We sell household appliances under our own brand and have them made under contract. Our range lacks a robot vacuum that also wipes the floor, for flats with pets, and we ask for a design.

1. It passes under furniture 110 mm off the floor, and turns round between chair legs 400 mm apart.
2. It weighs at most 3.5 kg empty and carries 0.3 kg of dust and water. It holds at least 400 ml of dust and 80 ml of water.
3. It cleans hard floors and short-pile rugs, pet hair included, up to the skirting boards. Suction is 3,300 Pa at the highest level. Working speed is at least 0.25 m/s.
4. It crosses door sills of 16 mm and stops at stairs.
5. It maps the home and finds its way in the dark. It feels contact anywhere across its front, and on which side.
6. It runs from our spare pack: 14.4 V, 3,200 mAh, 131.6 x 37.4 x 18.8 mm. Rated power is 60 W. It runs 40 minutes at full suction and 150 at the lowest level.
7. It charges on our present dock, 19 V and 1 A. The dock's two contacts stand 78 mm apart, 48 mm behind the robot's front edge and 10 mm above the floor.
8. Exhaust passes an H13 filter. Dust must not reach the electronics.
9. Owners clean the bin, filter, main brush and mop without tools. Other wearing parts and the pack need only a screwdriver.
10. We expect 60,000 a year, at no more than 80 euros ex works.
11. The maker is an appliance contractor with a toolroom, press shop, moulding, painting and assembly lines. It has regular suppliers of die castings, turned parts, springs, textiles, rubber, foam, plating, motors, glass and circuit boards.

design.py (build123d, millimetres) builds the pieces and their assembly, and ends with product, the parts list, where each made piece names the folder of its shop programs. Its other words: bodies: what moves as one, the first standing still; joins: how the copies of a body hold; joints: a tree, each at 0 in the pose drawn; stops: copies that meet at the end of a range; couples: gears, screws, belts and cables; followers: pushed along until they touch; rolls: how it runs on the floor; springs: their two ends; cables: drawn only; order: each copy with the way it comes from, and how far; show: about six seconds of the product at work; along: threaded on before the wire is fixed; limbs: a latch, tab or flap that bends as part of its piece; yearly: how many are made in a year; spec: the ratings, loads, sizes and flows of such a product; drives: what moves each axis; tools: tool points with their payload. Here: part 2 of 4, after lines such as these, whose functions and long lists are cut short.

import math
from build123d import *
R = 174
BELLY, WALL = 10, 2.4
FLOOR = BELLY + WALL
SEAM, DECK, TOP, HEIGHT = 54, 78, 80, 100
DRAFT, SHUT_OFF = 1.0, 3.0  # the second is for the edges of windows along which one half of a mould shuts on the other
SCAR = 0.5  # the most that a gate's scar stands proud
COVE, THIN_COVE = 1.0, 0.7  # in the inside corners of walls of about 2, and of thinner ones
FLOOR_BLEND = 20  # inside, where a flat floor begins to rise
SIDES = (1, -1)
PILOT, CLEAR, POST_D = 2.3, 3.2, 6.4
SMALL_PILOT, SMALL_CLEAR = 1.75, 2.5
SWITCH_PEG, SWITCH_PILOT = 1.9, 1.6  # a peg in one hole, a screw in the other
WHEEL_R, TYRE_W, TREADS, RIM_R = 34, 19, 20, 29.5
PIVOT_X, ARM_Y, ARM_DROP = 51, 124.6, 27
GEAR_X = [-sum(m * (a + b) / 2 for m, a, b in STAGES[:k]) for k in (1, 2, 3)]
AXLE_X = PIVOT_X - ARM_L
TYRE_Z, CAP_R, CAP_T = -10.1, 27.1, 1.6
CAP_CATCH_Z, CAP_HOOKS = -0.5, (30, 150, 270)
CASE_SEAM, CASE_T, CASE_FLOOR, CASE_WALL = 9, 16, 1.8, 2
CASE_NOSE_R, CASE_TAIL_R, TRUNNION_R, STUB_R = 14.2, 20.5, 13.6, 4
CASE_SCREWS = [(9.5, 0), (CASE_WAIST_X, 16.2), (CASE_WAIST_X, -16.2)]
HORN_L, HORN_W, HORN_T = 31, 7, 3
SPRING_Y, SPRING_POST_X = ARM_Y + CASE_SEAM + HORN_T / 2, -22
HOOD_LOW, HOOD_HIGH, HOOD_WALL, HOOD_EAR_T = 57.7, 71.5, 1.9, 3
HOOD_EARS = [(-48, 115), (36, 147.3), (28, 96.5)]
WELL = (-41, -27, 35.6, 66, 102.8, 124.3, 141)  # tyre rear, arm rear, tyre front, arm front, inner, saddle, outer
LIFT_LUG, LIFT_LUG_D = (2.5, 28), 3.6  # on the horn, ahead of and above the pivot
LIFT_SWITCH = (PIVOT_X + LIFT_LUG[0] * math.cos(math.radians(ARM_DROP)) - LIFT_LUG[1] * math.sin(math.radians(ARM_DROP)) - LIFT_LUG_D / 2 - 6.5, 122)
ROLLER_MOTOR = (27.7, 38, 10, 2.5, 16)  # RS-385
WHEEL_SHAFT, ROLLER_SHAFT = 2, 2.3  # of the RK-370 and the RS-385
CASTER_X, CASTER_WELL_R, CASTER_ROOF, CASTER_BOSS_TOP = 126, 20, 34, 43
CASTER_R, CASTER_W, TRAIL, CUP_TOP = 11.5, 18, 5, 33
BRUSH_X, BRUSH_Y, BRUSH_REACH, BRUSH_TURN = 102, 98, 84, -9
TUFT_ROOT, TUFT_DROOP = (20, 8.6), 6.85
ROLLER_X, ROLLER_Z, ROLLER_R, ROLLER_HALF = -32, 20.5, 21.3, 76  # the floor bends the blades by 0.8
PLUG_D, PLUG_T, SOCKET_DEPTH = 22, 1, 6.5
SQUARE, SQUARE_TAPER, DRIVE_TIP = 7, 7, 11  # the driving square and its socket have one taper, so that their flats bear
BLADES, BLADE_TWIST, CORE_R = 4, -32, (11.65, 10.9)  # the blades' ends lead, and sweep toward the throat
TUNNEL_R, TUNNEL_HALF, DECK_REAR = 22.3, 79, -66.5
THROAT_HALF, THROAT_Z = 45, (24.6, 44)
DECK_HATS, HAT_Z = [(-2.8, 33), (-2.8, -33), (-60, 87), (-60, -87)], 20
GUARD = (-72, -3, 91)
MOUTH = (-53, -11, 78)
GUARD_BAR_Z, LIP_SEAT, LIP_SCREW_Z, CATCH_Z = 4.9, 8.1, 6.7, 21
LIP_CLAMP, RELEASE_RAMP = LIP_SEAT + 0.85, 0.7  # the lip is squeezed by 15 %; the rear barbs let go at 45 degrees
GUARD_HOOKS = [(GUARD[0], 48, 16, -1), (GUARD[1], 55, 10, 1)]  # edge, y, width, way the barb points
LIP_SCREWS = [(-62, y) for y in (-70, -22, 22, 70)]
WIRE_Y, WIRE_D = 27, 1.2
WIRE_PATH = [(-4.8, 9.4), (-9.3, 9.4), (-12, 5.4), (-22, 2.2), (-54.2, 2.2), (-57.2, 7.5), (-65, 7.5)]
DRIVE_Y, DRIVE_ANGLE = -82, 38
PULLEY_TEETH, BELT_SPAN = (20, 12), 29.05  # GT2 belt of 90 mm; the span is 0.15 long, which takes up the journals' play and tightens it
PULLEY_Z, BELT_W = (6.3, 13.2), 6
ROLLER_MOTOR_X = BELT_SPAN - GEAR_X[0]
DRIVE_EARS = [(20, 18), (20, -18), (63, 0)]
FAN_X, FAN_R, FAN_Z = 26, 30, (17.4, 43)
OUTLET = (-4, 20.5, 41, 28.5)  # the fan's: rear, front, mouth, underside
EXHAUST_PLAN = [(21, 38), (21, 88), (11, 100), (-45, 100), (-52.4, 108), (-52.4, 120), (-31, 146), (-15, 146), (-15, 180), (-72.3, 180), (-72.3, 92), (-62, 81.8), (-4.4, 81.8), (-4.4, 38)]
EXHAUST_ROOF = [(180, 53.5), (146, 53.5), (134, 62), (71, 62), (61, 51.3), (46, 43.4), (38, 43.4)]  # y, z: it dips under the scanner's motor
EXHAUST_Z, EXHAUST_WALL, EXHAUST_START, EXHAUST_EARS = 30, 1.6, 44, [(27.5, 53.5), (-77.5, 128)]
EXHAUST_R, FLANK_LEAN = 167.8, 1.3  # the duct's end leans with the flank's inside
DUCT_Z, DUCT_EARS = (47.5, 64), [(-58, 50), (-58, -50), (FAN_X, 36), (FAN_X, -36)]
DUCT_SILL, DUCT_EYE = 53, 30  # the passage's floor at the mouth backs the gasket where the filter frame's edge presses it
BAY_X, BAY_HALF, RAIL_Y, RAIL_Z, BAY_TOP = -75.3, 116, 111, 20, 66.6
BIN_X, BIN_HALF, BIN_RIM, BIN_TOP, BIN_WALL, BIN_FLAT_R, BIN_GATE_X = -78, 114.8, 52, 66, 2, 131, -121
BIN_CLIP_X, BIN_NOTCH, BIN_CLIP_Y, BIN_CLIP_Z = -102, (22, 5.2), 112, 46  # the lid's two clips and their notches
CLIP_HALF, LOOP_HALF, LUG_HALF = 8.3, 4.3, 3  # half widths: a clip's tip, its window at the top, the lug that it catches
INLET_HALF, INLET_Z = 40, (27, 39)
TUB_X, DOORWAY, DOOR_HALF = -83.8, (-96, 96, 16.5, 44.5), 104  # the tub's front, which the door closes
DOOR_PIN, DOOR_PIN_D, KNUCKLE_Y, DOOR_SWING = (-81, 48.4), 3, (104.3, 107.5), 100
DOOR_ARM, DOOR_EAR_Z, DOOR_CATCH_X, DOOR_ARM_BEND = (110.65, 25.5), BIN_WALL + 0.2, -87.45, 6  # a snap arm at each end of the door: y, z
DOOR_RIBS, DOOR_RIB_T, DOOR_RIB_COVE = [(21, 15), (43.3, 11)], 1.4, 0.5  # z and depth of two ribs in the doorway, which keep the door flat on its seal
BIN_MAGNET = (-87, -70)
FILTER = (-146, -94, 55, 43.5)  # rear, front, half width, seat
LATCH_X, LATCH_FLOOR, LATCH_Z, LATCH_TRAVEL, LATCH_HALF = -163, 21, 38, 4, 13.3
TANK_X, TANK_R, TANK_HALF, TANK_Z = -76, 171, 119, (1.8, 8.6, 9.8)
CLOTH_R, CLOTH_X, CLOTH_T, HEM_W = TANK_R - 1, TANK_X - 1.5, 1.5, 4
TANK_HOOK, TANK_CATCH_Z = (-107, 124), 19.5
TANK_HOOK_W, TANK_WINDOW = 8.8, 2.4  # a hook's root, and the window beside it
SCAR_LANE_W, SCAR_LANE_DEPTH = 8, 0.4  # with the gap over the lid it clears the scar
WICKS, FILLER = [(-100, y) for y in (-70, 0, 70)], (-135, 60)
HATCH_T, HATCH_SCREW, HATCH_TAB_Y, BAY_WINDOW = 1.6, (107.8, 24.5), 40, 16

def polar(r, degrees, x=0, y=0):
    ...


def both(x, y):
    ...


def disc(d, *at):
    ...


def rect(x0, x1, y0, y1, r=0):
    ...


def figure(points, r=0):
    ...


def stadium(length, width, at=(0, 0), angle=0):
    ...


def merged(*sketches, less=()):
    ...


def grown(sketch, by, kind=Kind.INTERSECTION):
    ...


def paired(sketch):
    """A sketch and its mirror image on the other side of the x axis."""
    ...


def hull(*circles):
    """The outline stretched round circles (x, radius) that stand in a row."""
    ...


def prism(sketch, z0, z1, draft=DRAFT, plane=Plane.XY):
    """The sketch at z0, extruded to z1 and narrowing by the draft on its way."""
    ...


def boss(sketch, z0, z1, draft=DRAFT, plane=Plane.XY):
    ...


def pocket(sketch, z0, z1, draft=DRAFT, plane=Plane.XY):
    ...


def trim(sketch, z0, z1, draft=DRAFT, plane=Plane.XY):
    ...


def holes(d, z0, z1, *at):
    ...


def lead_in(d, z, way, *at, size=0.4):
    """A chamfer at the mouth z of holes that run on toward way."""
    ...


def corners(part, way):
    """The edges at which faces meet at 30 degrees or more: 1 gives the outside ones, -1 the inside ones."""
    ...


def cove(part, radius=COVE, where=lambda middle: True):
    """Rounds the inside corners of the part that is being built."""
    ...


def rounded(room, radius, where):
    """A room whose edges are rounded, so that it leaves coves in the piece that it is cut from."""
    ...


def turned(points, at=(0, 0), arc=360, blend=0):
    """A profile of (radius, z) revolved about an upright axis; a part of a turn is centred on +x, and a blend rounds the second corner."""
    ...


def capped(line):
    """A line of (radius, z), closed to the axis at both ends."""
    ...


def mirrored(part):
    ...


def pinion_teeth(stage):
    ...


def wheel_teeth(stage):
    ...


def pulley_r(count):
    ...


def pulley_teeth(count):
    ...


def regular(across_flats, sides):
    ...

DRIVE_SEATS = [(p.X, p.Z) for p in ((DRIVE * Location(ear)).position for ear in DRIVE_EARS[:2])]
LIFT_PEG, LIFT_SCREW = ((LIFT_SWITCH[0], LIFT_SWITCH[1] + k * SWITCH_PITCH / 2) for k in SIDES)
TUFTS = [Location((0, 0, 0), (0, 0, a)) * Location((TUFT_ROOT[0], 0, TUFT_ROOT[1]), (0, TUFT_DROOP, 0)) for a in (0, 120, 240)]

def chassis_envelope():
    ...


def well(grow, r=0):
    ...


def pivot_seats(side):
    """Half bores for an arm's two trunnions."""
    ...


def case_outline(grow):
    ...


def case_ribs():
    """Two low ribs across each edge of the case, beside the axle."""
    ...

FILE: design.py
def make_left_outer_case():
    inside = CASE_T - CASE_FLOOR
    pins = [(x, 0) for x in GEAR_X[:2]]
    with BuildPart() as p:
        boss(case_outline(0), CASE_SEAM, CASE_T, 0.6)
        chamfer(p.edges().group_by(Axis.Z)[-1], 1.5)
        # Spring horn with the lift switch's lug, and trunnion
        boss(merged(rect(-HORN_W / 2, HORN_W / 2, -HORN_L, -12), disc(HORN_W, (0, -HORN_L))), CASE_SEAM, CASE_SEAM + HORN_T, 0)
        for end in (CASE_SEAM + HORN_T, 3):
            boss(disc(LIFT_LUG_D, (LIFT_LUG[0], -LIFT_LUG[1])), CASE_SEAM, end, 0.55)
        holes(2.6, 0, CASE_T, (-0.5, -HORN_L))
        boss(disc(2 * STUB_R), CASE_T - 0.2, CASE_T + 3.2, 0.55)
        pocket(case_outline(-CASE_WALL), CASE_SEAM, inside, 0.6)
        cove(p.part, THIN_COVE, lambda at: abs(at.Z - inside) < 0.1)
        pocket(case_outline(-1), CASE_SEAM, CASE_SEAM + 1.1, 0)
        boss(disc(7), inside + 0.2, 6.1)  # keeps the pinion on its shaft
        pocket(disc(4.4), 6.1, CASE_T + 1.4)
        boss(case_ribs(), CASE_SEAM, CASE_T - 1.6, 0.6)
        boss(disc(5, pins[0]), inside + 0.2, 9.5)
        boss(disc(5, pins[1]), inside + 0.2, 13.9)
        with BuildPart():
            boss(disc(7, *CASE_SCREWS), inside + 0.2, CASE_SEAM + 1.1, 0.6)
            boss(disc(4.2, *CASE_SCREWS), CASE_SEAM + 1.2, CASE_SEAM, 0)
        pocket(disc(4.7, *CASE_SCREWS), CASE_T + 0.2, 11.8)
        holes(SMALL_CLEAR, 0, CASE_T, *CASE_SCREWS)
        holes(2.05, 9, 15.1, *pins)
    return p.part


def make_right_outer_case():
    return mirrored(make_left_outer_case())


def make_pinion(shaft=WHEEL_SHAFT):
    with BuildPart() as p:
        boss(pinion_teeth(0), 2.2, 5.5, 0)
        pocket(merged(disc(shaft - 0.04), less=[rect(shaft / 2 - 0.26, 2, -2, 2)]), 2, 6, 0)
    return p.part


def make_roller_pinion():
    return make_pinion(ROLLER_SHAFT)


def make_first_gear():
    with BuildPart() as p:
        boss(wheel_teeth(0), 2.4, 5.2, 0)
        boss(pinion_teeth(1), 5.2, 9.3, 0)
        pocket(merged(disc(21), less=[disc(9.6)]), 5.2, 4.2, 0)
        holes(2.15, 2, 10)
    return p.part


def make_second_gear():
    with BuildPart() as p:
        boss(wheel_teeth(1), 5.7, 9, 0)
        boss(pinion_teeth(2), 9, 13.8, 0)
        pocket(merged(disc(23), less=[disc(5.4)]), 5.7, 7, 0)
        holes(2.15, 5, 14)
    return p.part


def make_output_gear():
    """The last wheel with its axle; a hexagon drives the hub."""
    with BuildPart() as p:
        boss(wheel_teeth(2), 9.5, 13.7, 0)
        pocket(merged(disc(26.6), less=[disc(11)]), 13.7, 11.7, 0)
        boss(disc(12), 9.6, 5.2)
        add(turned(capped([(3.75, -5.8), (4.04, -3.7), (4.04, -0.8), (4.7, -0.8), (5.04, 2.3), (5.04, 5.3)])))  # two bearing seats with their lead-ins
        boss(regular(6, 6), -5.7, -11.9, 0.55)
        pocket(disc(7), 13.7, 1)
        pocket(disc(4.4), 1.2, -2.5)
        pocket(disc(PILOT + 0.1), -11.9, 0, 0.55)
    return p.part


def rim(grow=0.0):
    """The hub's outside, with the ribs that key the tyre."""
    with BuildPart() as p:
        outline = merged(disc(2 * RIM_R + 2 * grow), *[disc(3 + 2 * grow, polar(RIM_R - 0.6, a)) for a in range(0, 360, 36)])
        for way in SIDES:
            boss(outline, 0, way * TYRE_W / 2, 0.55)
    return p.part


def cap_lanes(inner, outer, half):
    return merged(*[rect(inner, outer, -half, half).rotate(Axis.Z, a) for a in CAP_HOOKS])


def cap_hook_lanes():
    """Give the cap's hooks their tapering sides."""
    return prism(cap_lanes(24, 32, 2.7), CAP_T - TYRE_W / 2, 5, SHUT_OFF)


def make_wheel_hub():
    with BuildPart() as p:
        add(rim())
        pocket(disc(55), TYRE_W / 2, -1.8)
        pocket(disc(55), -TYRE_W / 2, -3.9)
        boss(disc(10.4), -2, 4.15)
        cove(p.part, where=lambda at: math.hypot(at.X, at.Y) < RIM_R - 1)
        # Windows and ledges for the cap's hooks
        pocket(cap_lanes(24.5, CAP_R + 0.2, 3.1), -5, 0, 0)
        pocket(cap_lanes(24.5, CAP_R + 1.1, 3.2), TYRE_W / 2, CAP_CATCH_Z, 0.55)
        with PolarLocations(0, 6):
            boss(rect(4.5, 28, -0.7, 0.7), -2, 2.5)
        pocket(regular(6.1, 6), 4.15, -1.8, 0.55)
        holes(4.7, -1.8 - SCAR, 0)  # clears the gate's scar on the axle's end
        holes(CLEAR, -5, 0)
    return p.part


def make_wheel_cap():
    face = -TYRE_W / 2
    with BuildPart() as p:
        boss(disc(2 * CAP_R), face, face + CAP_T, 0)
        # A ring seats it on the hub's web, and three ramped hooks hold it there
        add(turned([(20.8, face + 1), (22.1, face + 1), (21.9, -4), (21, -4)]))
        with BuildPart():
            add(turned([(CAP_R + u, z) for u, z in hook(face + CAP_T, CAP_CATCH_Z + 0.05, 1, ramp=RELEASE_RAMP)]))
            add(cap_hook_lanes(), mode=Mode.INTERSECT)
        pocket(rect(-2, 2, CAP_R - 1, 29), face, face + 0.9, 0)  # for a blade to lever it off
        pocket(merged(disc(14.4), less=[disc(12.4)]), face, face + 0.4, 0)
    return p.part


def make_tyre():
    half, step = TYRE_W / 2, 2 * math.pi * WHEEL_R / TREADS
    chevron = [(0, -4.2), (-2.6, 0), (0, 4.2), (5.4, 4.2), (2.8, 0), (5.4, -4.2)]
    shoulder = [(0.5 * step + 0.2, 4.2), (0.5 * step + 1.6, half + 1), (step + 1.2, half + 1), (step - 0.2, 4.2)]
    with BuildPart() as p:
        boss(disc(2 * WHEEL_R - 4.4), -half, half, 0)
        with PolarLocations(0, TREADS):
            boss(figure([(t - 1.4, z) for t, z in chevron]), WHEEL_R - 3, WHEEL_R + 1, 0, Plane.YZ)
        with PolarLocations(0, TREADS, start_angle=math.degrees((0.75 * step - 0.7) / WHEEL_R)):
            boss(paired(figure([(t - 0.75 * step - 0.7, z + 0.7) for t, z in shoulder])), WHEEL_R - 3, WHEEL_R + 1, 0, Plane.YZ)
        add(turned(capped([(WHEEL_R - 1.2, -half), (WHEEL_R, -half + 2), (WHEEL_R, half - 2), (WHEEL_R - 1.2, half)])), mode=Mode.INTERSECT)
        add(rim(), mode=Mode.SUBTRACT)
    return p.part


def hood_body(inset, radius=0):
    tyre_rear, _, tyre_front, _, inner, saddle, _ = WELL
    grow = WALL - 0.25 - inset
    with BuildPart() as dome:
        boss(rect(tyre_rear - grow, tyre_front + grow, inner - grow, saddle + 1 + grow), WHEEL_R, HOOD_HIGH - inset, 0.55)
        crown = HOOD_HIGH + 0.9 * (0 - inset)
        trim(figure([(AXLE_X - 60, WHEEL_R - 1), (AXLE_X + 60, WHEEL_R - 1), (AXLE_X + 60 - 0.5 * inset, crown - 37), (AXLE_X + 18 - 0.5 * inset, crown + 1),
                     (AXLE_X - 18 + 0.5 * inset, crown + 1), (AXLE_X - 58 + 0.5 * inset, crown - 35)]), -90, -150, 0, Plane.XZ)
    over_arm = well(grow) & rect(WELL[1] - grow, 80, saddle - grow, 150)
    switch_seat = rect(20, tyre_front + grow, LIFT_SWITCH[1] - 9 + inset, saddle + 4)
    with BuildPart() as p:
        for block in (dome.part, *[prism(plan, WHEEL_R, HOOD_LOW - inset, 0.55) for plan in (over_arm, switch_seat)]):
            add(rounded(block, radius, lambda at: at.Z > WHEEL_R + 1) if radius else block)
    return p.part


def make_left_hood():
    """Covers a wheel well, holds the arm's trunnions down and gives it both stops."""
    drop = math.radians(ARM_DROP)
    stop_x = PIVOT_X - (HOOD_LOW - WHEEL_R) * math.tan(drop) - HORN_W / 2 / math.cos(drop)
    with BuildPart() as p:
        add(hood_body(0))
        boss(merged(disc(7.6, *HOOD_EARS), rect(-48, -42, 111.2, 118.8), rect(24.2, 31.8, 96.5, 102), rect(32.2, 39.8, 142, 147.3)), WHEEL_R, WHEEL_R + HOOD_EAR_T, 0)
        # A braced wall with a notch for the spring's hook
        braces = [rect(WELL[1] - 1.5, SPRING_POST_X + 12, SPRING_Y + k * 4.2, SPRING_Y + k * 5.8) for k in SIDES]
        boss(merged(rect(SPRING_POST_X - 2.3, SPRING_POST_X + 0.05, WELL[5] + 1.6, SPRING_Y + 5.8), *braces), HOOD_LOW - 0.5, WHEEL_R + HORN_L + 4.5, 0.55)
        pocket(rect(SPRING_POST_X - 3, SPRING_POST_X + 1, SPRING_Y - 0.6, SPRING_Y + 0.6), WHEEL_R + HORN_L + 4.6, WHEEL_R + HORN_L - 0.5)
        boss(disc(SWITCH_PEG, LIFT_PEG), HOOD_LOW - 0.5, HOOD_LOW + 3, 0)
        add(hood_body(HOOD_WALL, COVE), mode=Mode.SUBTRACT)
        boss(disc(4.6, LIFT_SCREW), HOOD_LOW - 1, HOOD_LOW - 6.4)
        holes(SWITCH_PILOT, HOOD_LOW - 5.2, HOOD_LOW, LIFT_SCREW)
        boss(rect(AXLE_X + 8, AXLE_X + 10, ARM_Y + 3, ARM_Y + CASE_T + 1), HOOD_LOW - 1, WHEEL_R + CASE_TAIL_R, 0)
        pocket(merged(rect(stop_x, PIVOT_X + 4.8, SPRING_Y - 2.2, SPRING_Y + 2.2), rect(PIVOT_X + 0.2, PIVOT_X + 4.8, ARM_Y + 2.5, SPRING_Y)), HOOD_LOW - 2.2, HOOD_LOW + 0.2, 0)
        add(pivot_seats(1), mode=Mode.SUBTRACT)
        holes(CLEAR, WHEEL_R, WHEEL_R + HOOD_EAR_T, *HOOD_EARS)
    return p.part


def make_right_hood():
    return mirrored(make_left_hood())


# ---------------------------------------------------------------- Caster

def caster_pocket(grow):
    with BuildSketch() as s:
        with Locations((TRAIL, 0)):
            Circle(CASTER_R + 0.8 + grow)
            Rectangle(40, CASTER_W + 1.4 + 2 * grow, mode=Mode.INTERSECT)
    return s.sketch


def make_caster_cup():
    r, shoulder = CASTER_WELL_R - 1, BELLY + HATCH_T + 0.3
    with BuildPart() as p:
        add(turned(capped([(12.5, 7), (15.6, 8), (16.4, 9.2), (16.5, shoulder), (r - 0.2, shoulder), (r, 26)])))
        # Cored from above, round the roller's pocket
        with BuildPart(mode=Mode.SUBTRACT):
            add(turned(capped([(12.2, 8.7), (14.4, 9.6), (14.8, 12.8), (r - 1.9, 14.2), (r - 1.6, 27)])))
            with BuildPart(mode=Mode.SUBTRACT) as island:
                boss(rect(-30, 30, -30, 30), 5, 8.65, 0)
                boss(merged(caster_pocket(1.7), rect(10, 25, -20, 20), rect(TRAIL - 2.2, TRAIL + 2.2, -20, 20)), 6, 28, 0.55)
                cove(island.part, THIN_COVE)
        boss(caster_pocket(1.4), 24, 26, 0)
        boss(disc(8), 25, CUP_TOP)
        add(rounded(prism(caster_pocket(0), 6.5, 2 * CASTER_R + 1, 0.55), COVE, lambda at: at.Z > 7), mode=Mode.SUBTRACT)
        pocket(rect(TRAIL + 6, 25, -7.5, 7.5), 6.5, 17, 2)  # open in front of the roller
        pocket(rect(TRAIL + 5, 25, -10.2, 10.2), 6.5, shoulder + 0.2, 2)  # and wider under the shoulder, where the wall would be too thin
        holes(3.9, 25, CUP_TOP)
        lead_in(3.9, CUP_TOP, -1)
        pocket(disc(1.96, (TRAIL, CASTER_R)), -20, 20, 0, Plane.XZ)
    return p.part


def make_caster_roller():
    """One of the roller's two hollow halves."""
    half = CASTER_W / 2
    with BuildPart() as p:
        Sphere(CASTER_R)
        trim(disc(30), 0, half, 0)
        with BuildPart(mode=Mode.SUBTRACT):
            Sphere(CASTER_R - 2)
            trim(disc(30), -1, half - 2, 0)
            pocket(disc(5.6), half - 1.9, -1.2)
        holes(2.15, 0, half)
        pocket(disc(2.8), 0, half - 4)
    return p.part


# ---------------------------------------------------------------- Side brushes

def make_tuft():
    """Nylon bristles, fanned out along +x, straight as they lie on the floor; free, they curve down."""
    length, root, tip, strands = (BRUSH_REACH - TUFT_ROOT[0]) / math.cos(math.radians(TUFT_DROOP)), 2.2, 6.2, 8
    edge = [(0, -root), (8, -root)]
    for k in range(strands):
        y0, y1 = (tip * (2 * (k + f) / strands - 1) for f in (0.1, 0.9))
        reach = length - 0.8 * (k % 2)
        edge += [(reach, y0), (reach, y1)]
        if k < strands - 1:
            edge.append((26 + 6 * (k % 2), 3.7 * (2 * (k + 1) / strands - 1)))
    with BuildPart() as p:
        boss(figure([*edge, (8, root), (0, root)]), -0.8, 0.8, 0)
    return p.part


ARM_LINE = [(9, 17), (13, 16.4), (17, 13.4), (20, 10.8), (27.3, 9.8)]


def make_brush_hub():
    with BuildPart() as arm:
        boss(figure([*ARM_LINE, (27, 5.7), (19, 6.7), (15.5, 10), (12.5, 12.4), (9, 13)]), -5, 5, 0, Plane.XZ)
        trim(rect(8, 30, -4, 4), 17.5, 5, 2)
    with BuildPart() as p:
        add(turned(capped([(6.5, 7), (9.5, 8), (11.6, 10.3), (12.4, 13), (12.5, 16.5)])))
        with PolarLocations(0, 3):
            add(arm.part)
        add(turned([(4.7, 9.2), (8.4, 9.6), (10, 11.2), (10.6, 13.3), (10.8, 18), (4.4, 18)]), mode=Mode.SUBTRACT)
        boss(disc(8.6), 16, 17)
        pocket(regular(4.15, 4), 17, 11.5, 0.55)
        pocket(regular(5.6, 4), 7, 9.8, 2)
        holes(2.2, 7, 12)
        with Locations(*TUFTS):
            add(make_tuft(), mode=Mode.SUBTRACT)
        with PolarLocations(0, 3):
            pocket(rect(21.8, 24.2, -1.2, 1.2), 5, 8.2, 2)  # a window under each tuft
    return p.part


# ---------------------------------------------------------------- Roller, deck and guard

def barrel():
    middle, end = CORE_R
    return turned(capped([(end, -ROLLER_HALF), (middle, 0), (end, ROLLER_HALF)]))


def make_roller_core():
    with BuildPart() as p:
        add(barrel())
        for way in SIDES:
            add(rounded(prism(disc(18), way * ROLLER_HALF, way * 1, 0.55), COVE, lambda at: abs(at.Z) < 2), mode=Mode.SUBTRACT)
            pocket(rect(-12, 12, -1.55, 1.55), way * ROLLER_HALF, way * (ROLLER_HALF - 2.6), 0)  # keyways
    return p.part


def make_roller_blades():
    """Chevron blades, tied by a ring at each end, and notched where the guard's wires pass."""
    end = ROLLER_HALF - 3
    blade = Solid.extrude_linear_with_rotation(rect(10, ROLLER_R, -0.8, 0.8).face(), (0, 0, 0), (0, 0, end), BLADE_TWIST)
    with BuildPart() as p:
        with PolarLocations(0, BLADES, start_angle=-BLADE_TWIST / 2 + 45):
            add(blade)
        boss(disc(25), end - 2, end + 0.3, 0)
        pocket(merged(disc(44), less=[disc(34)]), WIRE_Y - 1.5, WIRE_Y + 1.5, 0)
        mirror(about=Plane.XY)
        add(barrel(), mode=Mode.SUBTRACT)
    return p.part


def make_roller_plug():
    """Closes either end: a tapered square socket, from which the roller can be tilted out, and behind it a hole for the stub."""
    with BuildPart() as p:
        boss(disc(PLUG_D), 0, PLUG_T, 0)
        boss(disc(17.94), PLUG_T, 7, 0.55)
        boss(rect(-10.8, 10.8, -1.45, 1.45), PLUG_T, 3.5, 0)
        pocket(disc(15), 7, 1.5)
        add(turned(capped([(6.3, 1), (5.3, 7.3), (3.4, 9), (3.2, 14.7)])))
        pocket(regular(SQUARE + 0.1, 4), 0, SOCKET_DEPTH, SQUARE_TAPER)
        holes(2.96, 0, 13.5)
    return p.part


def make_bearing_cap():
    """Holds the roller's idle bearing and keeps hair out of it."""
    with BuildPart() as p:
        boss(rect(-5.5, 5.5, -5.5, 5.5, 2.5), 0, 7.5, 0.55)
        holes(6.9, 0, 3.5)
        holes(5.4, 0, 5.8)
        lead_in(6.9, 0, 1, size=0.3)
    return p.part


def tunnel(r, half):
    with BuildSketch() as section:
        with BuildLine():
            Polyline(polar(r, 178, ROLLER_X, ROLLER_Z), (ROLLER_X - r - 0.25, FLOOR), (ROLLER_X + r + 0.25, FLOOR), polar(r, 2, ROLLER_X, ROLLER_Z))
            ThreePointArc(*[polar(r, a, ROLLER_X, ROLLER_Z) for a in (2, 90, 178)])
        make_face()
    with BuildPart() as p:
        boss(section.sketch, -90, 90, 0, Plane.XZ)
        trim(rect(-80, 0, -half, half), FLOOR, 50, 0.55)
    return p.part


def throat_bore():
    return prism(rect(-THROAT_HALF + 2.4, THROAT_HALF - 2.4, THROAT_Z[0] + 2.2, THROAT_Z[1] - 2.2, 3), BAY_X, ROLLER_X - 4, 0.55, Plane.YZ)


def make_roller_deck():
    """The roller's tunnel with the suction throat."""
    outer = TUNNEL_HALF + 2.2
    with BuildPart() as p:
        add(tunnel(TUNNEL_R + 2.2, outer))
        boss(rect(DECK_REAR - 2, ROLLER_X - 15, -outer, outer), FLOOR, THROAT_Z[0] + 2.1, 0.55)
        boss(rect(DECK_REAR - 2.3, DECK_REAR - 1, -THROAT_HALF, THROAT_HALF), THROAT_Z[0], FLOOR, 0.55)
        with BuildPart():
            boss(rect(BAY_X - 2, ROLLER_X - 2, -THROAT_HALF, THROAT_HALF), *THROAT_Z, 0.55)
            trim(rect(BAY_X, 0, -50, 50), 20, 50, 0)
        boss(rect(ROLLER_X - 7.7, ROLLER_X + 7.7, TUNNEL_HALF, 89), FLOOR, 28, 0.55)
        cove(p.part, where=lambda at: at.Y > TUNNEL_HALF + 1 or at.X < DECK_REAR and abs(at.Y) < 1)
        boss(disc(11, *DECK_HATS), FLOOR, HAT_Z + 2)
        boss(merged(*[rect(x - 2, x + 2, math.copysign(outer - 1, y), y) for x, y in DECK_HATS[2:]]), FLOOR, HAT_Z + 1)
        boss(disc(POST_D, *DUCT_EARS[:2]), THROAT_Z[0] + 1, DUCT_Z[0], 0.6)
        # Bosses for the drive
        (top_x, top_z), (low_x, low_z) = DRIVE_SEATS
        boss(merged(disc(6, *DRIVE_SEATS), figure([(top_x - 3, top_z), (top_x - 3.3, top_z - 5), (top_x + 3.3, top_z - 5), (top_x + 3, top_z)]),
                    rect(low_x - 4, low_x, low_z - 2, low_z + 2)), -DRIVE_Y - 11, -DRIVE_Y, 0, Plane.XZ)
        for room in (tunnel(TUNNEL_R, TUNNEL_HALF), prism(rect(DECK_REAR, ROLLER_X - TUNNEL_R - 2.3, -TUNNEL_HALF, TUNNEL_HALF), FLOOR, THROAT_Z[0], 0.55)):
            add(rounded(room, COVE, lambda at: at.Z > FLOOR + 1), mode=Mode.SUBTRACT)
        add(throat_bore(), mode=Mode.SUBTRACT)
        with BuildPart(mode=Mode.SUBTRACT):  # the bearing cap's pocket, whose end wall leads it in
            boss(rect(ROLLER_X - 5.75, ROLLER_X + 5.75, 70, 88), FLOOR, ROLLER_Z + 5.55, 0.55)
            trim(figure([(60, FLOOR), (87.3, FLOOR), (86.1, ROLLER_Z + 6), (60, ROLLER_Z + 6)]), ROLLER_X - 7, ROLLER_X + 7, 0, Plane.YZ)
        pocket(merged(disc(18.3, (ROLLER_X, ROLLER_Z)), figure([(ROLLER_X + k * w, z) for k, w, z in ((1, 9.15, ROLLER_Z), (-1, 9.15, ROLLER_Z), (-1, 9.4, 11), (1, 9.4, 11))])), 75, 83, 0, Plane.XZ)
        pocket(disc(7, *DECK_HATS), FLOOR, HAT_Z)
        holes(CLEAR, FLOOR, 25, *DECK_HATS)
        holes(PILOT, THROAT_Z[0] + 2.5, DUCT_Z[0], *DUCT_EARS[:2])
        pocket(disc(PILOT, *DRIVE_SEATS), -DRIVE_Y - 9.8, -DRIVE_Y, 0, Plane.XZ)
    return p.part


def hook(foot, catch, way, barb=0.8, ramp=0):
    """The section of a snap arm whose barbed face rises from 0; all but 0.2 of the barb catches, and a ramp lets it go under a pull."""
    tip = catch + ramp
    return [(way * u, z) for u, z in ((0, foot), (0.1, catch), (barb, tip), (barb, tip + 0.5), (-0.2, tip + 2.6), (-1.1, tip + 2.6), (-1.4, foot))]


def wire_lanes(x0, x1, grow=0.0):
    return paired(rect(x0, x1, WIRE_Y - 0.7 - grow, WIRE_Y + 0.7 + grow))


def guard_hook_lanes(edge, y, width):
    """Give a pair of the guard's hooks their tapering sides."""
    return prism(paired(rect(edge - 4, edge + 4, y - width / 2, y + width / 2)), BELLY - 0.2, 25, SHUT_OFF)


def make_guard():
    rear, front, half = GUARD
    with BuildPart() as p:
        boss(figure([(front + 1, BELLY), (front + 1, 8.8), (-12, 6.6), (-23, 3.5), (-41, 3.5), (-51, GUARD_BAR_Z), (rear - 1, GUARD_BAR_Z), (rear - 1, BELLY)]), -half - 1, half + 1, 0, Plane.XZ)
        trim(rect(rear, front, -half, half, 2.5), BELLY, 3, 8)
        with BuildPart(mode=Mode.SUBTRACT):
            boss(figure([(-12, 11), (-12.4, 8.3), (-23.3, 5.3), (-40.7, 5.3), (-50.7, LIP_SEAT), (rear, LIP_SEAT), (rear, 11)]), -half, half, 0, Plane.XZ)
            trim(rect(rear + 1.8, front, -half + 1.8, half - 1.8), 11, 3, 6)
        pocket(rect(MOUTH[0] - 0.5, MOUTH[1] + 0.5, -MOUTH[2] - 0.5, MOUTH[2] + 0.5, 2), 3, 11, 4)
        for edge, y, width, way in GUARD_HOOKS:
            with BuildPart():
                boss(figure([(edge + u, z) for u, z in hook(BELLY - 0.2, CATCH_Z + 0.05, way, ramp=RELEASE_RAMP * (edge == rear))]), -70, 70, 0, Plane.XZ)
                add(guard_hook_lanes(edge, y, width), mode=Mode.INTERSECT)
        # Finger tabs under the rear latches
        boss(paired(rect(rear + 0.6, rear + 3, GUARD_HOOKS[0][1] - 11, GUARD_HOOKS[0][1] + 11, 0.8)), GUARD_BAR_Z + 0.2, 2.8, 3)
        # A saddle holds the bearing cap up
        boss(rect(ROLLER_X - 4.5, ROLLER_X + 4.5, 81, 83.4), 5, ROLLER_Z - 5.55)
        holes(4.6, 3, LIP_SCREW_Z, *LIP_SCREWS)
        holes(SMALL_CLEAR, 3, BELLY, *LIP_SCREWS)
        # Slits for the wires, and grooves in which their ends lie
        pocket(merged(wire_lanes(-13, -8), wire_lanes(-58.4, -52)), 3, 11, 0)
        for (x, z), slit in ((WIRE_PATH[0], -9), (WIRE_PATH[-1], -58)):
            pocket(wire_lanes(slit, x + math.copysign(0.2, x - slit)), z - WIRE_D / 2, z + 1, 0)
    return p.part


def make_guard_lip():
    seat = LIP_SEAT
    with BuildPart() as p:
        boss(figure([(-65.5, seat), (-52.7, seat), (-47.6, 0.05), (-46.6, 0.5), (-52.1, seat + 1), (-65.5, seat + 1)]), -77, 77, 0, Plane.XZ)
        holes(4.5, 0, 10, *LIP_SCREWS)
        pocket(wire_lanes(-50.6, -45, 0.2), 0, 10, 0)
    return p.part


def make_lip_bar():
    """Clamps the lip and the wires' ends; its spigots pass through the lip and seat on the guard."""
    seat = LIP_CLAMP
    with BuildPart() as p:
        boss(rect(-65.6, -55, -77, 77, 1), seat, seat + 2, 0)
        boss(disc(4.8, *LIP_SCREWS), seat + 1, 14.5)
        boss(disc(4.3, *LIP_SCREWS), seat, LIP_SEAT, 0)
        pocket(disc(SMALL_PILOT + 0.07, *LIP_SCREWS), LIP_SEAT, 14.5, 0.7)
    return p.part


WIRE_BEND_R = 1.8


def make_guard_wire():
    with BuildPart() as p:
        with BuildLine(Plane.XZ) as path:
            FilletPolyline(*WIRE_PATH, radius=WIRE_BEND_R)
        with BuildSketch(Plane.YZ.offset(WIRE_PATH[0][0])):
            with Locations((0, WIRE_PATH[0][1])):
                Circle(WIRE_D / 2)
        sweep(path=path.line)
    return p.part


def drive_outline(grow):
    return hull((0, 9.3 + grow), (BELT_SPAN, 16 + grow), (ROLLER_MOTOR_X, 14.5 + grow))


def drive_ears():
    (x, y), _, (end, _) = DRIVE_EARS
    return merged(disc(7.2, *DRIVE_EARS), rect(x - 3.6, x + 3.6, -y, y), rect(ROLLER_MOTOR_X, end, -3.6, 3.6))


def make_drive_plate():
    """Carries the roller's motor, gear and output bearing."""
    _, _, nose, screw, pitch = ROLLER_MOTOR
    with BuildPart() as p:
        boss(merged(drive_outline(0), drive_ears()), 0, 2, 0)
        boss(disc(18), 0, -3, 0)
        boss(disc(15), 2, 3.2, 0)
        boss(disc(5, (BELT_SPAN, 0)), 2, 2.4, 0)
        boss(disc(POST_D, DRIVE_EARS[2]), 0, -7)
        holes(14.92, -3, 1)  # bearing 6700
        holes(12.8, 0, 4)
        lead_in(14.92, -3, 1, size=0.3)
        holes(2.05, 0.9, 3, (BELT_SPAN, 0))
        holes(nose + 0.1, 0, 3, (ROLLER_MOTOR_X, 0))
        holes(screw + 0.3, 0, 3, *both(ROLLER_MOTOR_X, pitch / 2))
        holes(CLEAR, 0, 3, *DRIVE_EARS[:2])
        holes(PILOT, -7, 3, DRIVE_EARS[2])
    return p.part


def make_drive_cover():
    """Its journal and the belt gear's pin are greased."""
    inside = PULLEY_Z[1] + 0.2
    with BuildPart() as p:
        boss(drive_outline(0), 2, inside + 2)
        boss(drive_ears(), 2, 4, 0)
        boss(disc(5, (BELT_SPAN, 0)), inside + 1.6, inside + 3)
        pocket(drive_outline(-1.6), 2, inside)
        cove(p.part, THIN_COVE, lambda at: abs(at.Z - inside) < 0.1)
        boss(disc(4.95), inside + 0.2, 6, 0.55)  # the pulley's outer journal
        boss(disc(4.4, (ROLLER_MOTOR_X, 0)), inside + 0.2, 6.1)  # keeps the pinion on its shaft
        pocket(disc(2), inside + 2, 8.4, 0.55)
        holes(2.05, inside - 0.4, inside + 1.6, (BELT_SPAN, 0))
        holes(CLEAR, 0, 5, *DRIVE_EARS)
    return p.part


def make_belt_gear():
    with BuildPart() as p:
        boss(wheel_teeth(0), 2.5, 5.3, 0)
        boss(disc(9.4), 5.3, PULLEY_Z[0], 0)
        boss(pulley_teeth(PULLEY_TEETH[1]), *PULLEY_Z, 0)
        pocket(merged(disc(21), less=[disc(5.2)]), 2.5, 3.6, 0)
        holes(2.15, 2, 14)
    return p.part


def make_roller_pulley():
    mouth = DRIVE_Y + ROLLER_HALF + PLUG_T
    with BuildPart() as p:
        boss(pulley_teeth(PULLEY_TEETH[0]), *PULLEY_Z, 0)
        boss(disc(14.2), 5.2, PULLEY_Z[0], 0)
        boss(disc(11.2), 5.2, 1)
        add(turned(capped([(5.04, 1), (5.04, -1.9), (4.99, -3)])))
        boss(regular(SQUARE, 4), -3, mouth, 0)
        boss(regular(SQUARE, 4), mouth, -DRIVE_TIP, SQUARE_TAPER)
        pocket(disc(5.15), PULLEY_Z[1], -1.5, 0.55)
        pocket(disc(2.8), -1.4, -8)
    return p.part


def make_belt():
    with BuildPart() as p:
        wheels = [(0, pulley_r(PULLEY_TEETH[0])), (BELT_SPAN, pulley_r(PULLEY_TEETH[1]))]
        boss(merged(hull(*[(x, r + 0.7) for x, r in wheels]), less=[hull(*wheels)]), PULLEY_Z[0] + 0.3, PULLEY_Z[0] + 0.3 + BELT_W, 0)
    return p.part


# ---------------------------------------------------------------- Air way and bin

def duct_plan(inset):
    r = 22 - inset
    return merged(figure([(BAY_X - 2, -THROAT_HALF + inset), polar(r, -77, FAN_X), polar(r, 77, FAN_X), (BAY_X - 2, THROAT_HALF - inset)]), disc(2 * r, (FAN_X, 0)))


def duct_bore():
    with BuildPart() as p:
        boss(rect(-60, 60, DUCT_SILL, DUCT_Z[1] - 1.7), BAY_X - 1, 60, 0.55, Plane.YZ)
        trim(duct_plan(2.1), *DUCT_Z, 0)
    return rounded(p.part, COVE, lambda at: at.X > BAY_X)

def duct_hollow():
    """Cores the floor from below, between the sill and the collar that presses the fan's seal."""
    plan = merged(duct_plan(2.1), less=[rect(BAY_X - 3, BAY_X + 2, -60, 60), disc(DUCT_EYE + 4, (FAN_X, 0))])
    return rounded(prism(plan, DUCT_Z[0], DUCT_SILL - 1.7), THIN_COVE, lambda at: at.Z > DUCT_Z[0] + 1)


def make_duct():
    """From the bin's lid to the fan's eye."""
    with BuildPart() as p:
        boss(duct_plan(0), *DUCT_Z)
        boss(merged(*[stadium(2 * y + 8, 8, (x, 0), 90) for x, y in DUCT_EARS[::2]]), DUCT_Z[0], DUCT_Z[0] + 2, 0)
        trim(rect(BAY_X, 60, -60, 60), 40, 70, 0)
        add(duct_bore(), mode=Mode.SUBTRACT)
        add(duct_hollow(), mode=Mode.SUBTRACT)
        pocket(disc(DUCT_EYE, (FAN_X, 0)), DUCT_Z[0], DUCT_SILL + 3, 0.55)
        holes(CLEAR, DUCT_Z[0], DUCT_Z[0] + 3, *DUCT_EARS)
    return p.part


def exhaust_body(inset):
    with BuildPart() as p:
        boss(grown(figure(EXHAUST_PLAN), -inset), EXHAUST_Z, 63, 0.6)
        trim(grown(figure([(38, 20), (180, 20), *EXHAUST_ROOF]), -inset), -80, 30, 0, Plane.YZ)
    return p.part


def exhaust_end(grow=0.0):
    return turned(capped([(EXHAUST_R + grow + (z - EXHAUST_Z) * math.tan(math.radians(FLANK_LEAN)), z) for z in (20, 70)]))


def exhaust_start():
    return rect(-200, 200, EXHAUST_START, 200)


def make_exhaust_duct():
    """A channel, open below, from the fan's outlet round the left wheel to the grille."""
    with BuildPart() as p:
        add(exhaust_body(0))
        boss(merged(*[stadium(13.6, 7.6, (x + way * 3, y)) for (x, y), way in zip(EXHAUST_EARS, (-1, 1))]), EXHAUST_Z, EXHAUST_Z + 2, 0)
        add(exhaust_body(EXHAUST_WALL), mode=Mode.SUBTRACT)
        cove(p.part, EXHAUST_WALL / 2, lambda at: at.Z > EXHAUST_Z + 3)
        trim(exhaust_start(), EXHAUST_Z, 63, 0.6)
        add(exhaust_end(), mode=Mode.INTERSECT)
        holes(CLEAR, EXHAUST_Z, EXHAUST_Z + 2, *EXHAUST_EARS)
    return p.part


def make_exhaust_floor():
    """Located by a lip, and welded under the duct."""
    plan = figure(EXHAUST_PLAN)
    with BuildPart() as p:
        boss(plan, OUTLET[3], EXHAUST_Z, 0)
        boss(merged(grown(plan, -EXHAUST_WALL - 0.15), less=[grown(plan, -EXHAUST_WALL - 1.15)]), EXHAUST_Z, EXHAUST_Z + 1, 0)
        trim(exhaust_start() & disc(2 * EXHAUST_R), OUTLET[3], EXHAUST_Z + 1, 0)
    return p.part


GASKET = [(-49, 49, 21, 64), (-INLET_HALF, INLET_HALF, *INLET_Z), (-INLET_HALF, INLET_HALF, SEAM + 0.3, 60.5)]
# Foam is drawn at its free thickness. Fitted, the gasket and the exhaust's two seals are squeezed to about 3, the fan's seal to 4.5, its pad to 5,
# the filter's seal to 4, the lid's to 2.7 and the door's to 4.
GASKET_T, FAN_SEAL, FAN_PAD, FILTER_SEAL = 4.5, (44, 30, 6.5), (56, 15, 7), (0.1, 5.1, 5.5)
SEAL_W, LID_SEAL_T, DOOR_SEAL_T = 5, 4, 5.5
OUTLET_WINDOW = (OUTLET[0] + EXHAUST_WALL, OUTLET[1] - EXHAUST_WALL, OUTLET[3] + EXHAUST_WALL, FAN_Z[1] - EXHAUST_WALL)


def around(window, by):
    return tuple(edge + way * by for edge, way in zip(window, (-1, 1, -1, 1)))


def make_frame(window, thickness):
    with BuildPart() as p:
        boss(merged(rect(*around(window, SEAL_W), 2), less=[rect(*window, 1)]), 0, thickness, 0)
    return p.part


def make_outlet_seal():
    return make_frame(OUTLET_WINDOW, GASKET_T)


def make_door_seal():
    return make_frame(DOORWAY, DOOR_SEAL_T)


def make_bin_gasket():
    with BuildPart() as p:
        boss(merged(rect(*GASKET[0], 2), less=[rect(*window, 2) for window in GASKET[1:]]), 0, GASKET_T, 0)
    return p.part


def make_ring(outside, bore, thickness):
    with BuildPart() as p:
        boss(merged(disc(outside), less=[disc(bore)]), 0, thickness, 0)
    return p.part


def make_fan_seal():
    return make_ring(*FAN_SEAL)


def make_fan_pad():
    return make_ring(*FAN_PAD)


def bin_notches(grow):
    width, depth = BIN_NOTCH
    return paired(rect(BIN_CLIP_X - width / 2 - grow, BIN_CLIP_X + width / 2 + grow, BIN_HALF - depth - grow, 130))


def bin_plan(inset):
    return merged(rect(-190, BIN_X - inset, -BIN_HALF + inset, BIN_HALF - inset, 3), less=[bin_notches(inset)])


def tub_plan(inset):
    """Ahead of the clips' notches the tub stays narrow, to leave room for the door's arms."""
    step, narrow = BIN_CLIP_X - BIN_NOTCH[0] / 2 - inset, BIN_HALF - BIN_NOTCH[1] - inset
    side = [(-190, BIN_HALF - inset), (step, BIN_HALF - inset), (step, narrow), (TUB_X - inset, narrow)]
    return figure([*[(x, -y) for x, y in side], *side[::-1]], 1.2 + 0.3 * inset)


def tub_body(inset, radius=0):
    with BuildPart() as p:
        heel = [(173.2 - inset, 17 + inset)] if radius else [(172 - 0.7 * inset, 17 + 0.9 * inset), (173.2 - inset, 19.5 + 0.4 * inset)]
        add(turned(capped([(BIN_FLAT_R, BELLY + inset), *heel, (R - inset, SEAM)]), blend=FLOOR_BLEND if radius else 0))
        if radius:
            fillet(corners(p.part, 1).sort_by(Axis.Z)[0], 2 * radius)
        trim(tub_plan(inset), BIN_RIM, BELLY - 1, 0.6)
        if radius:
            fillet(corners(p.part, 1).filter_by(lambda edge: edge.center().Z < BIN_RIM - 1 and edge.center().X > -125), radius)
        step = prism(paired(rect(-195, -70, RAIL_Y - 0.6 - inset, 125)), BELLY - 1, RAIL_Z + 0.1 + inset)
        add(rounded(step, THIN_COVE + inset, lambda at: at.Z > RAIL_Z and abs(at.Y) < RAIL_Y), mode=Mode.SUBTRACT)
    return p.part


def lid_body(inset):
    with BuildPart() as p:
        add(turned(capped([(R - inset, SEAM), (172 - inset, BIN_TOP)])))
        trim(bin_plan(inset), SEAM, BIN_TOP - inset, 0.6)
    return p.part


def latch_cell(grow):
    return rect(-180, LATCH_X + 5.7 + grow, -LATCH_HALF - grow, LATCH_HALF + grow)


def finger_opening():
    return prism(rect(-190, -167, -10.9, 10.9), BIN_RIM, LATCH_Z - LATCH_TRAVEL, SHUT_OFF)


def make_bin_tub():
    with BuildPart() as p:
        add(tub_body(0))
        with BuildPart(mode=Mode.SUBTRACT):
            add(tub_body(BIN_WALL, COVE))
            pocket(latch_cell(2), BELLY, BIN_RIM, 0.55)
            pocket(rect(-180, LATCH_X + 7.7, -29, 29), BELLY, LATCH_FLOOR + 2, 0.55)
        # The latch's cell and its finger opening
        with BuildPart(mode=Mode.SUBTRACT):
            boss(latch_cell(0.15), BIN_RIM, LATCH_FLOOR + 2, 0.55)
            add(tub_body(BIN_WALL), mode=Mode.INTERSECT)
        cove(p.part, where=lambda at: at.X < LATCH_X + 10 and abs(at.Y) < (28 if at.Z > 18 else 30))
        add(finger_opening(), mode=Mode.SUBTRACT)
        add(rounded(prism(rect(LATCH_X - 5.4, LATCH_X + 5.4, -27, 27, 4), BELLY, LATCH_FLOOR), THIN_COVE, lambda at: at.Z > BELLY + 1), mode=Mode.SUBTRACT)
        holes(6.2, BELLY, 30, (LATCH_X, 0))
        # Doorway, slotted knuckles and catch ribs for the door, and a buttress that rides on each rail
        pocket(rect(*DOORWAY, 1), TUB_X + 1, TUB_X - 3.5, 0, Plane.YZ)
        with BuildPart():
            boss(paired(rect(TUB_X - 1, BIN_X, *KNUCKLE_Y)), BIN_RIM, DOOR_PIN[1] - 3.4, SHUT_OFF)
            slot = DOOR_PIN_D / 2 + 0.1
            pocket(merged(disc(2 * slot, DOOR_PIN), figure([(DOOR_PIN[0] + k * (slot + flare), z) for k, flare, z in ((-1, 0, DOOR_PIN[1]), (1, 0, DOOR_PIN[1]), (1, 0.1, 53), (-1, 0.1, 53))])), -120, 120, 0, Plane.XZ)
        side = BIN_HALF - BIN_NOTCH[1]
        boss(paired(rect(DOOR_CATCH_X - 0.15, DOOR_CATCH_X + 2, side - 1.2, side + 0.9)), BIN_RIM, DOOR_ARM[1] - 4, 0.55)
        boss(paired(rect(BIN_CLIP_X + 8.6, BIN_CLIP_X + 10.8, side - 1.2, BIN_HALF)), BIN_RIM, RAIL_Z + 0.1, 0.55)
        cove(p.part, THIN_COVE, lambda at: BIN_CLIP_X + 8 < at.X < BIN_CLIP_X + 11.5 and RAIL_Z + 5 < at.Z < BIN_RIM - 5)
        boss(paired(rect(BIN_CLIP_X - LUG_HALF, BIN_CLIP_X + LUG_HALF, BIN_HALF - BIN_NOTCH[1] - 0.8, BIN_CLIP_Y + 0.8)), BIN_RIM, BIN_RIM - 2, 0)  # lugs for the lid's clips
        pocket(merged(disc(8, (BIN_GATE_X, 0)), less=[disc(5.6, (BIN_GATE_X, 0))]), BELLY, BELLY + 0.4, 0)  # the ring round the gate
    return p.part


def door_arm_lane(side):
    """Gives a door's snap arm its tapering sides."""
    x, y = DOOR_ARM
    return prism(rect(side * x - 4, side * x + 4, y - 3.5, y + 3.5), DOOR_EAR_Z, -12, SHUT_OFF)


def make_bin_door():
    """The bin's whole front, hinged at the top: it is opened by its two ears to empty the bin. x is across, y up, and z = 0 its inner face."""
    (arm_x, arm_y), ear, pin_z, r = DOOR_ARM, DOOR_EAR_Z, DOOR_PIN[0] - BIN_X + BIN_WALL, DOOR_PIN_D / 2
    with BuildPart() as p:
        boss(rect(-DOOR_HALF, DOOR_HALF, BELLY + 1, DOOR_PIN[1] + r, 1), 0, BIN_WALL, 0)
        for height, depth in DOOR_RIBS:
            boss(stadium(2 * DOORWAY[1] - 4, DOOR_RIB_T, (0, height)), 0, -depth, 0.55)
        cove(p.part, DOOR_RIB_COVE)
        pocket(rect(-INLET_HALF, INLET_HALF, *INLET_Z, 2), 0, BIN_WALL, 0)
        for s in SIDES:
            boss(rect(s * (DOOR_HALF - 2.6), s * DOOR_HALF, DOOR_PIN[1] - r, DOOR_PIN[1] + r), 1, pin_z, 0)
            boss(disc(DOOR_PIN_D, (DOOR_PIN[1], pin_z)), s * (DOOR_HALF - 2.6), s * (KNUCKLE_Y[1] - 0.3), 0, Plane.YZ)
            # The ear passes ahead of the tub's knuckle; its arm has a ramped barb over a window
            boss(rect(s * (DOOR_HALF - 2), s * DOOR_HALF, arm_y - 4.9, arm_y + 4.9), 1, ear, 0)
            boss(rect(s * (DOOR_HALF - 2), s * (BIN_HALF - 0.3), arm_y - 4.9, arm_y + 4.9), ear, ear + 1.8, 0)
            with BuildPart():
                boss(figure([(s * arm_x + u, -z) for u, z in hook(-ear, BIN_X - BIN_WALL - DOOR_CATCH_X, -s, barb=1.1, ramp=RELEASE_RAMP)][::-s]), -arm_y - 5, -arm_y + 5, 0, Plane.XZ)
                add(door_arm_lane(s), mode=Mode.INTERSECT)
            pocket(rect(s * (arm_x - 2), s * (arm_x - 0.01), arm_y - 3.5, arm_y + 3.5), ear, ear + 2, 0)
    return p.part


def filter_outline(grow):
    return rect(FILTER[0] - grow, FILTER[1] + grow, -FILTER[2] - grow, FILTER[2] + grow, 3)


def make_filter_seal():
    """Lies round the prefilters, under the pleated filter's rim."""
    outside, inside, thickness = FILTER_SEAL
    with BuildPart() as p:
        boss(merged(filter_outline(-outside), less=[filter_outline(-inside)]), 0, thickness, 0)
    return p.part


def clean_room(width):
    """A band round the filter and on to the outlet."""
    rear, half = FILTER[0] - 4.5, FILTER[2] + 4.5
    side = [(rear, half), (FILTER[1] + 1, half), (BIN_X - BIN_WALL, INLET_HALF + 5), (BIN_X + 8, INLET_HALF - 6)]
    line = figure([*[(x, -y) for x, y in side], *side[::-1]])
    return merged(grown(line, width / 2), less=[grown(line, -width / 2)])


def make_lid_seal():
    """Lies on the filter frame, under the lid's inner wall."""
    with BuildPart() as p:
        boss(merged(clean_room(SEAL_W), less=[rect(BIN_X - BIN_WALL - 0.1, 0, -100, 100)]), 0, LID_SEAL_T, 0)
    return p.part


def make_filter_frame():
    """Parts the dirty room from the clean one; it is welded onto the tub, and spigots into the lid."""
    with BuildPart() as p:
        boss(disc(2 * R), BIN_RIM, SEAM, 0)
        trim(bin_plan(0), BIN_RIM, SEAM, 0)
        for body, plan, z0, z1 in ((tub_body, tub_plan, BIN_RIM - 3, BIN_RIM), (lid_body, bin_plan, SEAM, SEAM + 2.5)):
            with BuildPart():
                add(body(BIN_WALL + 0.12))
                trim(disc(400), z0, z1, 0)
                with BuildPart(mode=Mode.SUBTRACT):
                    boss(plan(3.5), 45, 60, 0)
                    trim(disc(2 * (R - 3.9)), 45, 60, 0)
                pocket(latch_cell(2.6), 45, 60, 0)
        fillet([edge for edge in corners(p.part, 1) if abs(edge.center().Y) > BIN_HALF - 3 and SEAM + 1 < edge.center().Z < SEAM + 2], COVE)  # clears the lid's coves
        pocket(rect(BIN_X - 6, BIN_X + 1, -INLET_HALF - 11, INLET_HALF + 11), SEAM, 60, 0)
        # Tongues that keep the door's pins in their slots, and the magnet's cup
        boss(paired(rect(DOOR_PIN[0] - 1.4, DOOR_PIN[0] + 1.4, KNUCKLE_Y[0] + 0.2, KNUCKLE_Y[1] - 0.2)), BIN_RIM, DOOR_PIN[1] + DOOR_PIN_D / 2 + 0.1, 0)
        boss(merged(disc(8.6, BIN_MAGNET), less=[disc(6.08, BIN_MAGNET)]), SEAM, SEAM + 3, 0)
        boss(filter_outline(1.9), BIN_RIM, FILTER[3] - 1.6)
        pocket(filter_outline(0.1), SEAM, FILTER[3], 0.55)
        cove(p.part, where=lambda at: FILTER[0] - 3 < at.X < FILTER[1] + 3 and abs(at.Y) < FILTER[2] + 3)
        pocket(merged(*[rect(FILTER[0] + 7, FILTER[1] - 7, y - 11, y + 11, 2) for y in (-37.5, -12.5, 12.5, 37.5)]), FILTER[3] - 2, FILTER[3] + 0.2, 0)
        pocket(rect(-171, LATCH_X + 5.7, -LATCH_HALF, LATCH_HALF), BIN_RIM, SEAM, 0)
    return p.part


def clip_loops():
    return prism(rect(BIN_CLIP_X - LOOP_HALF, BIN_CLIP_X + LOOP_HALF, -120, 120), BIN_TOP, BIN_RIM - 2.1, SHUT_OFF)


def make_bin_lid():
    with BuildPart() as p:
        add(lid_body(0))
        with BuildPart(mode=Mode.SUBTRACT):
            add(lid_body(BIN_WALL))
            pocket(latch_cell(2), BIN_TOP, SEAM - 1, 0.55)
        # Latch cell, outlet and the ribs that hold the filter down
        with BuildPart(mode=Mode.SUBTRACT):
            boss(latch_cell(0.15), SEAM, BIN_TOP - BIN_WALL, 0.55)
            add(lid_body(BIN_WALL), mode=Mode.INTERSECT)
        boss(merged(clean_room(1.7), less=[rect(BIN_X - 1, 0, -100, 100)]), BIN_TOP - 1, SEAM + 2.7, 0.6)  # presses the lid's seal
        cove(p.part, where=lambda at: at.Z > SEAM + 3)
        pocket(rect(LATCH_X - 1.5, LATCH_X + 2.55, -9.3, 9.3), BIN_TOP - BIN_WALL - 0.2, BIN_TOP, 0)
        pocket(rect(BIN_X - 4.3, BIN_X + 1, -INLET_HALF, INLET_HALF), SEAM, 60.5, SHUT_OFF)
        boss(paired(rect(FILTER[0] + 4, FILTER[1] - 4, FILTER[2] - 2.2, FILTER[2] - 0.8)), BIN_TOP - 1, FILTER[3] + 14)
        cove(p.part, THIN_COVE, lambda at: at.Z > BIN_TOP - BIN_WALL - 0.1 and FILTER[0] < at.X < FILTER[1])
        # Two looped clips that catch under the tub's lugs
        y, z = BIN_CLIP_Y, BIN_CLIP_Z
        with BuildPart():
            section = [(y + 0.9, z), (y + 1.45, z), (y + 1.25, BIN_TOP), (y - 3.4, BIN_TOP), (y - 3.4, BIN_TOP - 2), (y - 0.15, BIN_TOP - 2), (y, z + 1.6)]
            boss(merged(*[figure([(s * u, v) for u, v in section[::s]]) for s in SIDES]), BIN_CLIP_X - 9, BIN_CLIP_X + 9, 0, Plane.YZ)
            trim(rect(BIN_CLIP_X - CLIP_HALF, BIN_CLIP_X + CLIP_HALF, -120, 120), z, BIN_TOP, SHUT_OFF)
            add(clip_loops(), mode=Mode.SUBTRACT)
    return p.part


def make_bin_latch():
    """A finger presses it down to free the bin, and pulls on its lip."""
    with BuildPart() as p:
        boss(merged(rect(-171, LATCH_X + 5.3, -LATCH_HALF + 0.35, LATCH_HALF - 0.35, 1), rect(-173.4, -168, -9.6, 9.6, 1)), LATCH_Z, LATCH_Z + 2, 0)
        boss(rect(-173.4, -171.4, -9.6, 9.6, 0.8), LATCH_Z + 1.8, LATCH_Z + 6, 0.55)
        boss(disc(5.9, (LATCH_X, 0)), LATCH_Z + 0.2, LATCH_FLOOR, 0.55)
        boss(rect(LATCH_X - 1.5, LATCH_X + 2.6, -9.3, 9.3), LATCH_Z + 1.8, BAY_TOP + 2.4, 0.55)
        pocket(figure([(LATCH_X - 0.4, BAY_TOP + 2.5), (LATCH_X + 3, BAY_TOP + 2.5), (LATCH_X + 3, BAY_TOP - 0.9)]), -10, 10, 0, Plane.XZ)
        pocket(disc(PILOT + 0.05, (LATCH_X, 0)), LATCH_FLOOR, LATCH_Z + 0.5, 0.55)
    return p.part


FLAP = (-INLET_HALF - 2, INLET_HALF + 2, INLET_Z[0] - 2, INLET_Z[1] + 3)


def make_bin_flap():
    with BuildPart() as p:
        boss(rect(*FLAP, 2), 0, 0.5, 0)
    return p.part


# ---------------------------------------------------------------- Mop

def segment(r, x, half=200):
    with BuildSketch() as s:
        Circle(r)
        add(rect(-200, x, -half, half), mode=Mode.INTERSECT)
        fillet(s.vertices(), 3)
    return s.sketch


def hook_lane(side):
    """Gives a tank's hook its tapering sides."""
    x, y = TANK_HOOK
    return prism(rect(x - TANK_HOOK_W / 2, x + TANK_HOOK_W / 2, side * y - 5, side * y + 5), TANK_Z[0] + 1, 25, SHUT_OFF)


def make_tank():
    bottom, rim_z, _ = TANK_Z
    x, y = TANK_HOOK
    with BuildPart() as p:
        boss(segment(TANK_R, TANK_X), bottom, bottom + 1.2, 0)
        boss(segment(TANK_R, TANK_X, TANK_HALF), bottom + 1.2, rim_z)
        pocket(segment(TANK_R - 1.4, TANK_X - 1.4, TANK_HALF - 1.4), rim_z, bottom + 1.2)
        # Baffles, and wick seats that are slit down to the floor
        boss(paired(rect(-150, -90, 34.4, 35.6)), bottom + 1, rim_z)
        cove(p.part, THIN_COVE, lambda at: abs(at.Y) < TANK_HALF - 1)
        # Coves where the wings meet the side walls
        with BuildPart() as wings:
            boss(rect(-130, -70, -TANK_HALF - 3, TANK_HALF + 3), bottom, bottom + 1.2, 0)
            boss(rect(-130, -70, -TANK_HALF, TANK_HALF), bottom + 1.2, rim_z)
            cove(wings.part, THIN_COVE)
            trim(paired(rect(-121, TANK_X - 3.5, TANK_HALF - 0.7, TANK_HALF + 1)), bottom + 0.5, bottom + 3, 0)
        boss(merged(disc(7.6, *WICKS), less=[rect(-200, 0, v - 0.8, v + 0.8) for _, v in WICKS]), bottom + 1, bottom + 2.6)
        holes(5, 0, 8, *WICKS)
        # Ribbed corners that bear on the chassis
        with BuildPart() as ribs:
            boss(paired(rect(-100, -70, 129, 160)), bottom + 0.5, bottom + 1.15, 0)
            boss(paired(merged(rect(-80.4, -79, 132, 149), *[rect(-90 + 0.45 * (v - 132), -79, v, v + 1.4) for v in (132, 139.8, 147.6)])), bottom + 1, 17)
            cove(ribs.part, THIN_COVE)
            trim(segment(TANK_R - 0.1, TANK_X - 0.1), bottom, 20, 0)
            add(chassis_envelope(), mode=Mode.SUBTRACT)
        # Hooks, each over its window; their ramps let go at a pull of about 10 N
        for s in SIDES:
            with BuildPart():
                boss(figure([(s * y + u, z) for u, z in hook(bottom + 1, TANK_CATCH_Z + 0.05, s, barb=1, ramp=RELEASE_RAMP)]), x - 5, x + 5, 0, Plane.YZ)
                add(hook_lane(s), mode=Mode.INTERSECT)
        pocket(paired(rect(x - TANK_HOOK_W / 2, x + TANK_HOOK_W / 2, y + 0.01, y + TANK_WINDOW)), 0, bottom + 1.2, 0)
    return p.part


def make_tank_lid():
    _, rim_z, top = TANK_Z
    with BuildPart() as p:
        boss(segment(TANK_R - 0.1, TANK_X - 0.1, TANK_HALF - 0.1), rim_z, top, 0)
        # Locating lip and the filler's neck
        boss(merged(segment(TANK_R - 1.55, TANK_X - 1.55, TANK_HALF - 1.55), less=[segment(TANK_R - 2.55, TANK_X - 2.55, TANK_HALF - 2.55)]), rim_z, rim_z - 0.8, 0)
        recess = (FILLER[0], FILLER[1] - 6.2)
        boss(stadium(29.4, 17, recess, 90), rim_z, rim_z - 1.2, 0)
        pocket(stadium(27, 14.6, recess, 90), rim_z, top, 0)
        holes(10, 0, top, FILLER)
        # A lane in which the scar of the bin's gate slides out to the rear
        boss(rect(2 - TANK_R, BIN_GATE_X + SCAR_LANE_W / 2 + 1, -SCAR_LANE_W / 2 - 1, SCAR_LANE_W / 2 + 1, 0.6), rim_z, rim_z - SCAR_LANE_DEPTH, 0)
        pocket(rect(-180, BIN_GATE_X + SCAR_LANE_W / 2, -SCAR_LANE_W / 2, SCAR_LANE_W / 2, 3), top, top - SCAR_LANE_DEPTH, 45)
    return p.part


def make_tank_plug():
    """With a tab to pull it by, and a seat for the air valve."""
    _, rim_z, top = TANK_Z
    with BuildPart() as p:
        add(turned([(1.3, top - 0.6), (2.1, top - 0.6), (2.1, top), (7, top), (7, rim_z), (5.2, rim_z), (5.2, 6.6), (4.7, 6), (3.7, 6), (3.6, rim_z - 0.2), (1.3, rim_z - 0.2)]))
        boss(stadium(11, 7, (0, -9.5), 90), rim_z, top, 0)
    return p.part


def make_cloth():
    """As the floor presses it; free, its pile stands 3 mm deeper."""
    with BuildPart() as p:
        boss(segment(CLOTH_R, CLOTH_X), 0, CLOTH_T, 0)
    return p.part


# ---------------------------------------------------------------- Bought parts

def make_screw(d, length, head, height, point):
    """A pan head with a cross recess; the origin is under the head."""
    with BuildPart() as p:
        add(turned(capped([(0.1 * d if point > 1 else 0.38 * d, -length), (d / 2, point - length), (d / 2, 0), (head / 2, 0), (head / 2, 0.55 * height), (0.32 * head, height)])))
        pocket(merged(rect(-0.28 * head, 0.28 * head, -0.06 * head, 0.06 * head), rect(-0.06 * head, 0.06 * head, -0.28 * head, 0.28 * head)), height, 0.45 * height, 0)
    return p.part


def make_pin(d, length):
    with BuildPart() as p:
        add(turned(capped([(0.4 * d, 0), (d / 2, 0.1 * d), (d / 2, length - 0.1 * d), (0.4 * d, length)])))
    return p.part


def make_outer_ring(outside, inner_ring, width):
    """A ball bearing's outer ring with its shields."""
    with BuildPart() as p:
        boss(merged(disc(outside), less=[disc(inner_ring + 0.06)]), 0, width, 0)
        holes((outside + inner_ring) / 2, 0, 0.3)
        holes((outside + inner_ring) / 2, width - 0.3, width)
    return p.part


def make_motor(can, length, nose, screw, pitch, shaft):
    """The front face is at z = 0, and the shaft points to +z."""
    with BuildPart() as p:
        boss(disc(can), 0, -length, 0)
        chamfer(p.edges(), 0.5)
        boss(disc(nose), 0, 1.5, 0)
        boss(paired(rect(-1.2, 1.2, can / 2 - 3.4, can / 2 - 2.9)), -length, -length - 3.4, 0)
        holes(shaft + 0.04, -length, 2)
        holes(screw, -4, 0, *both(0, pitch / 2))
    return p.part
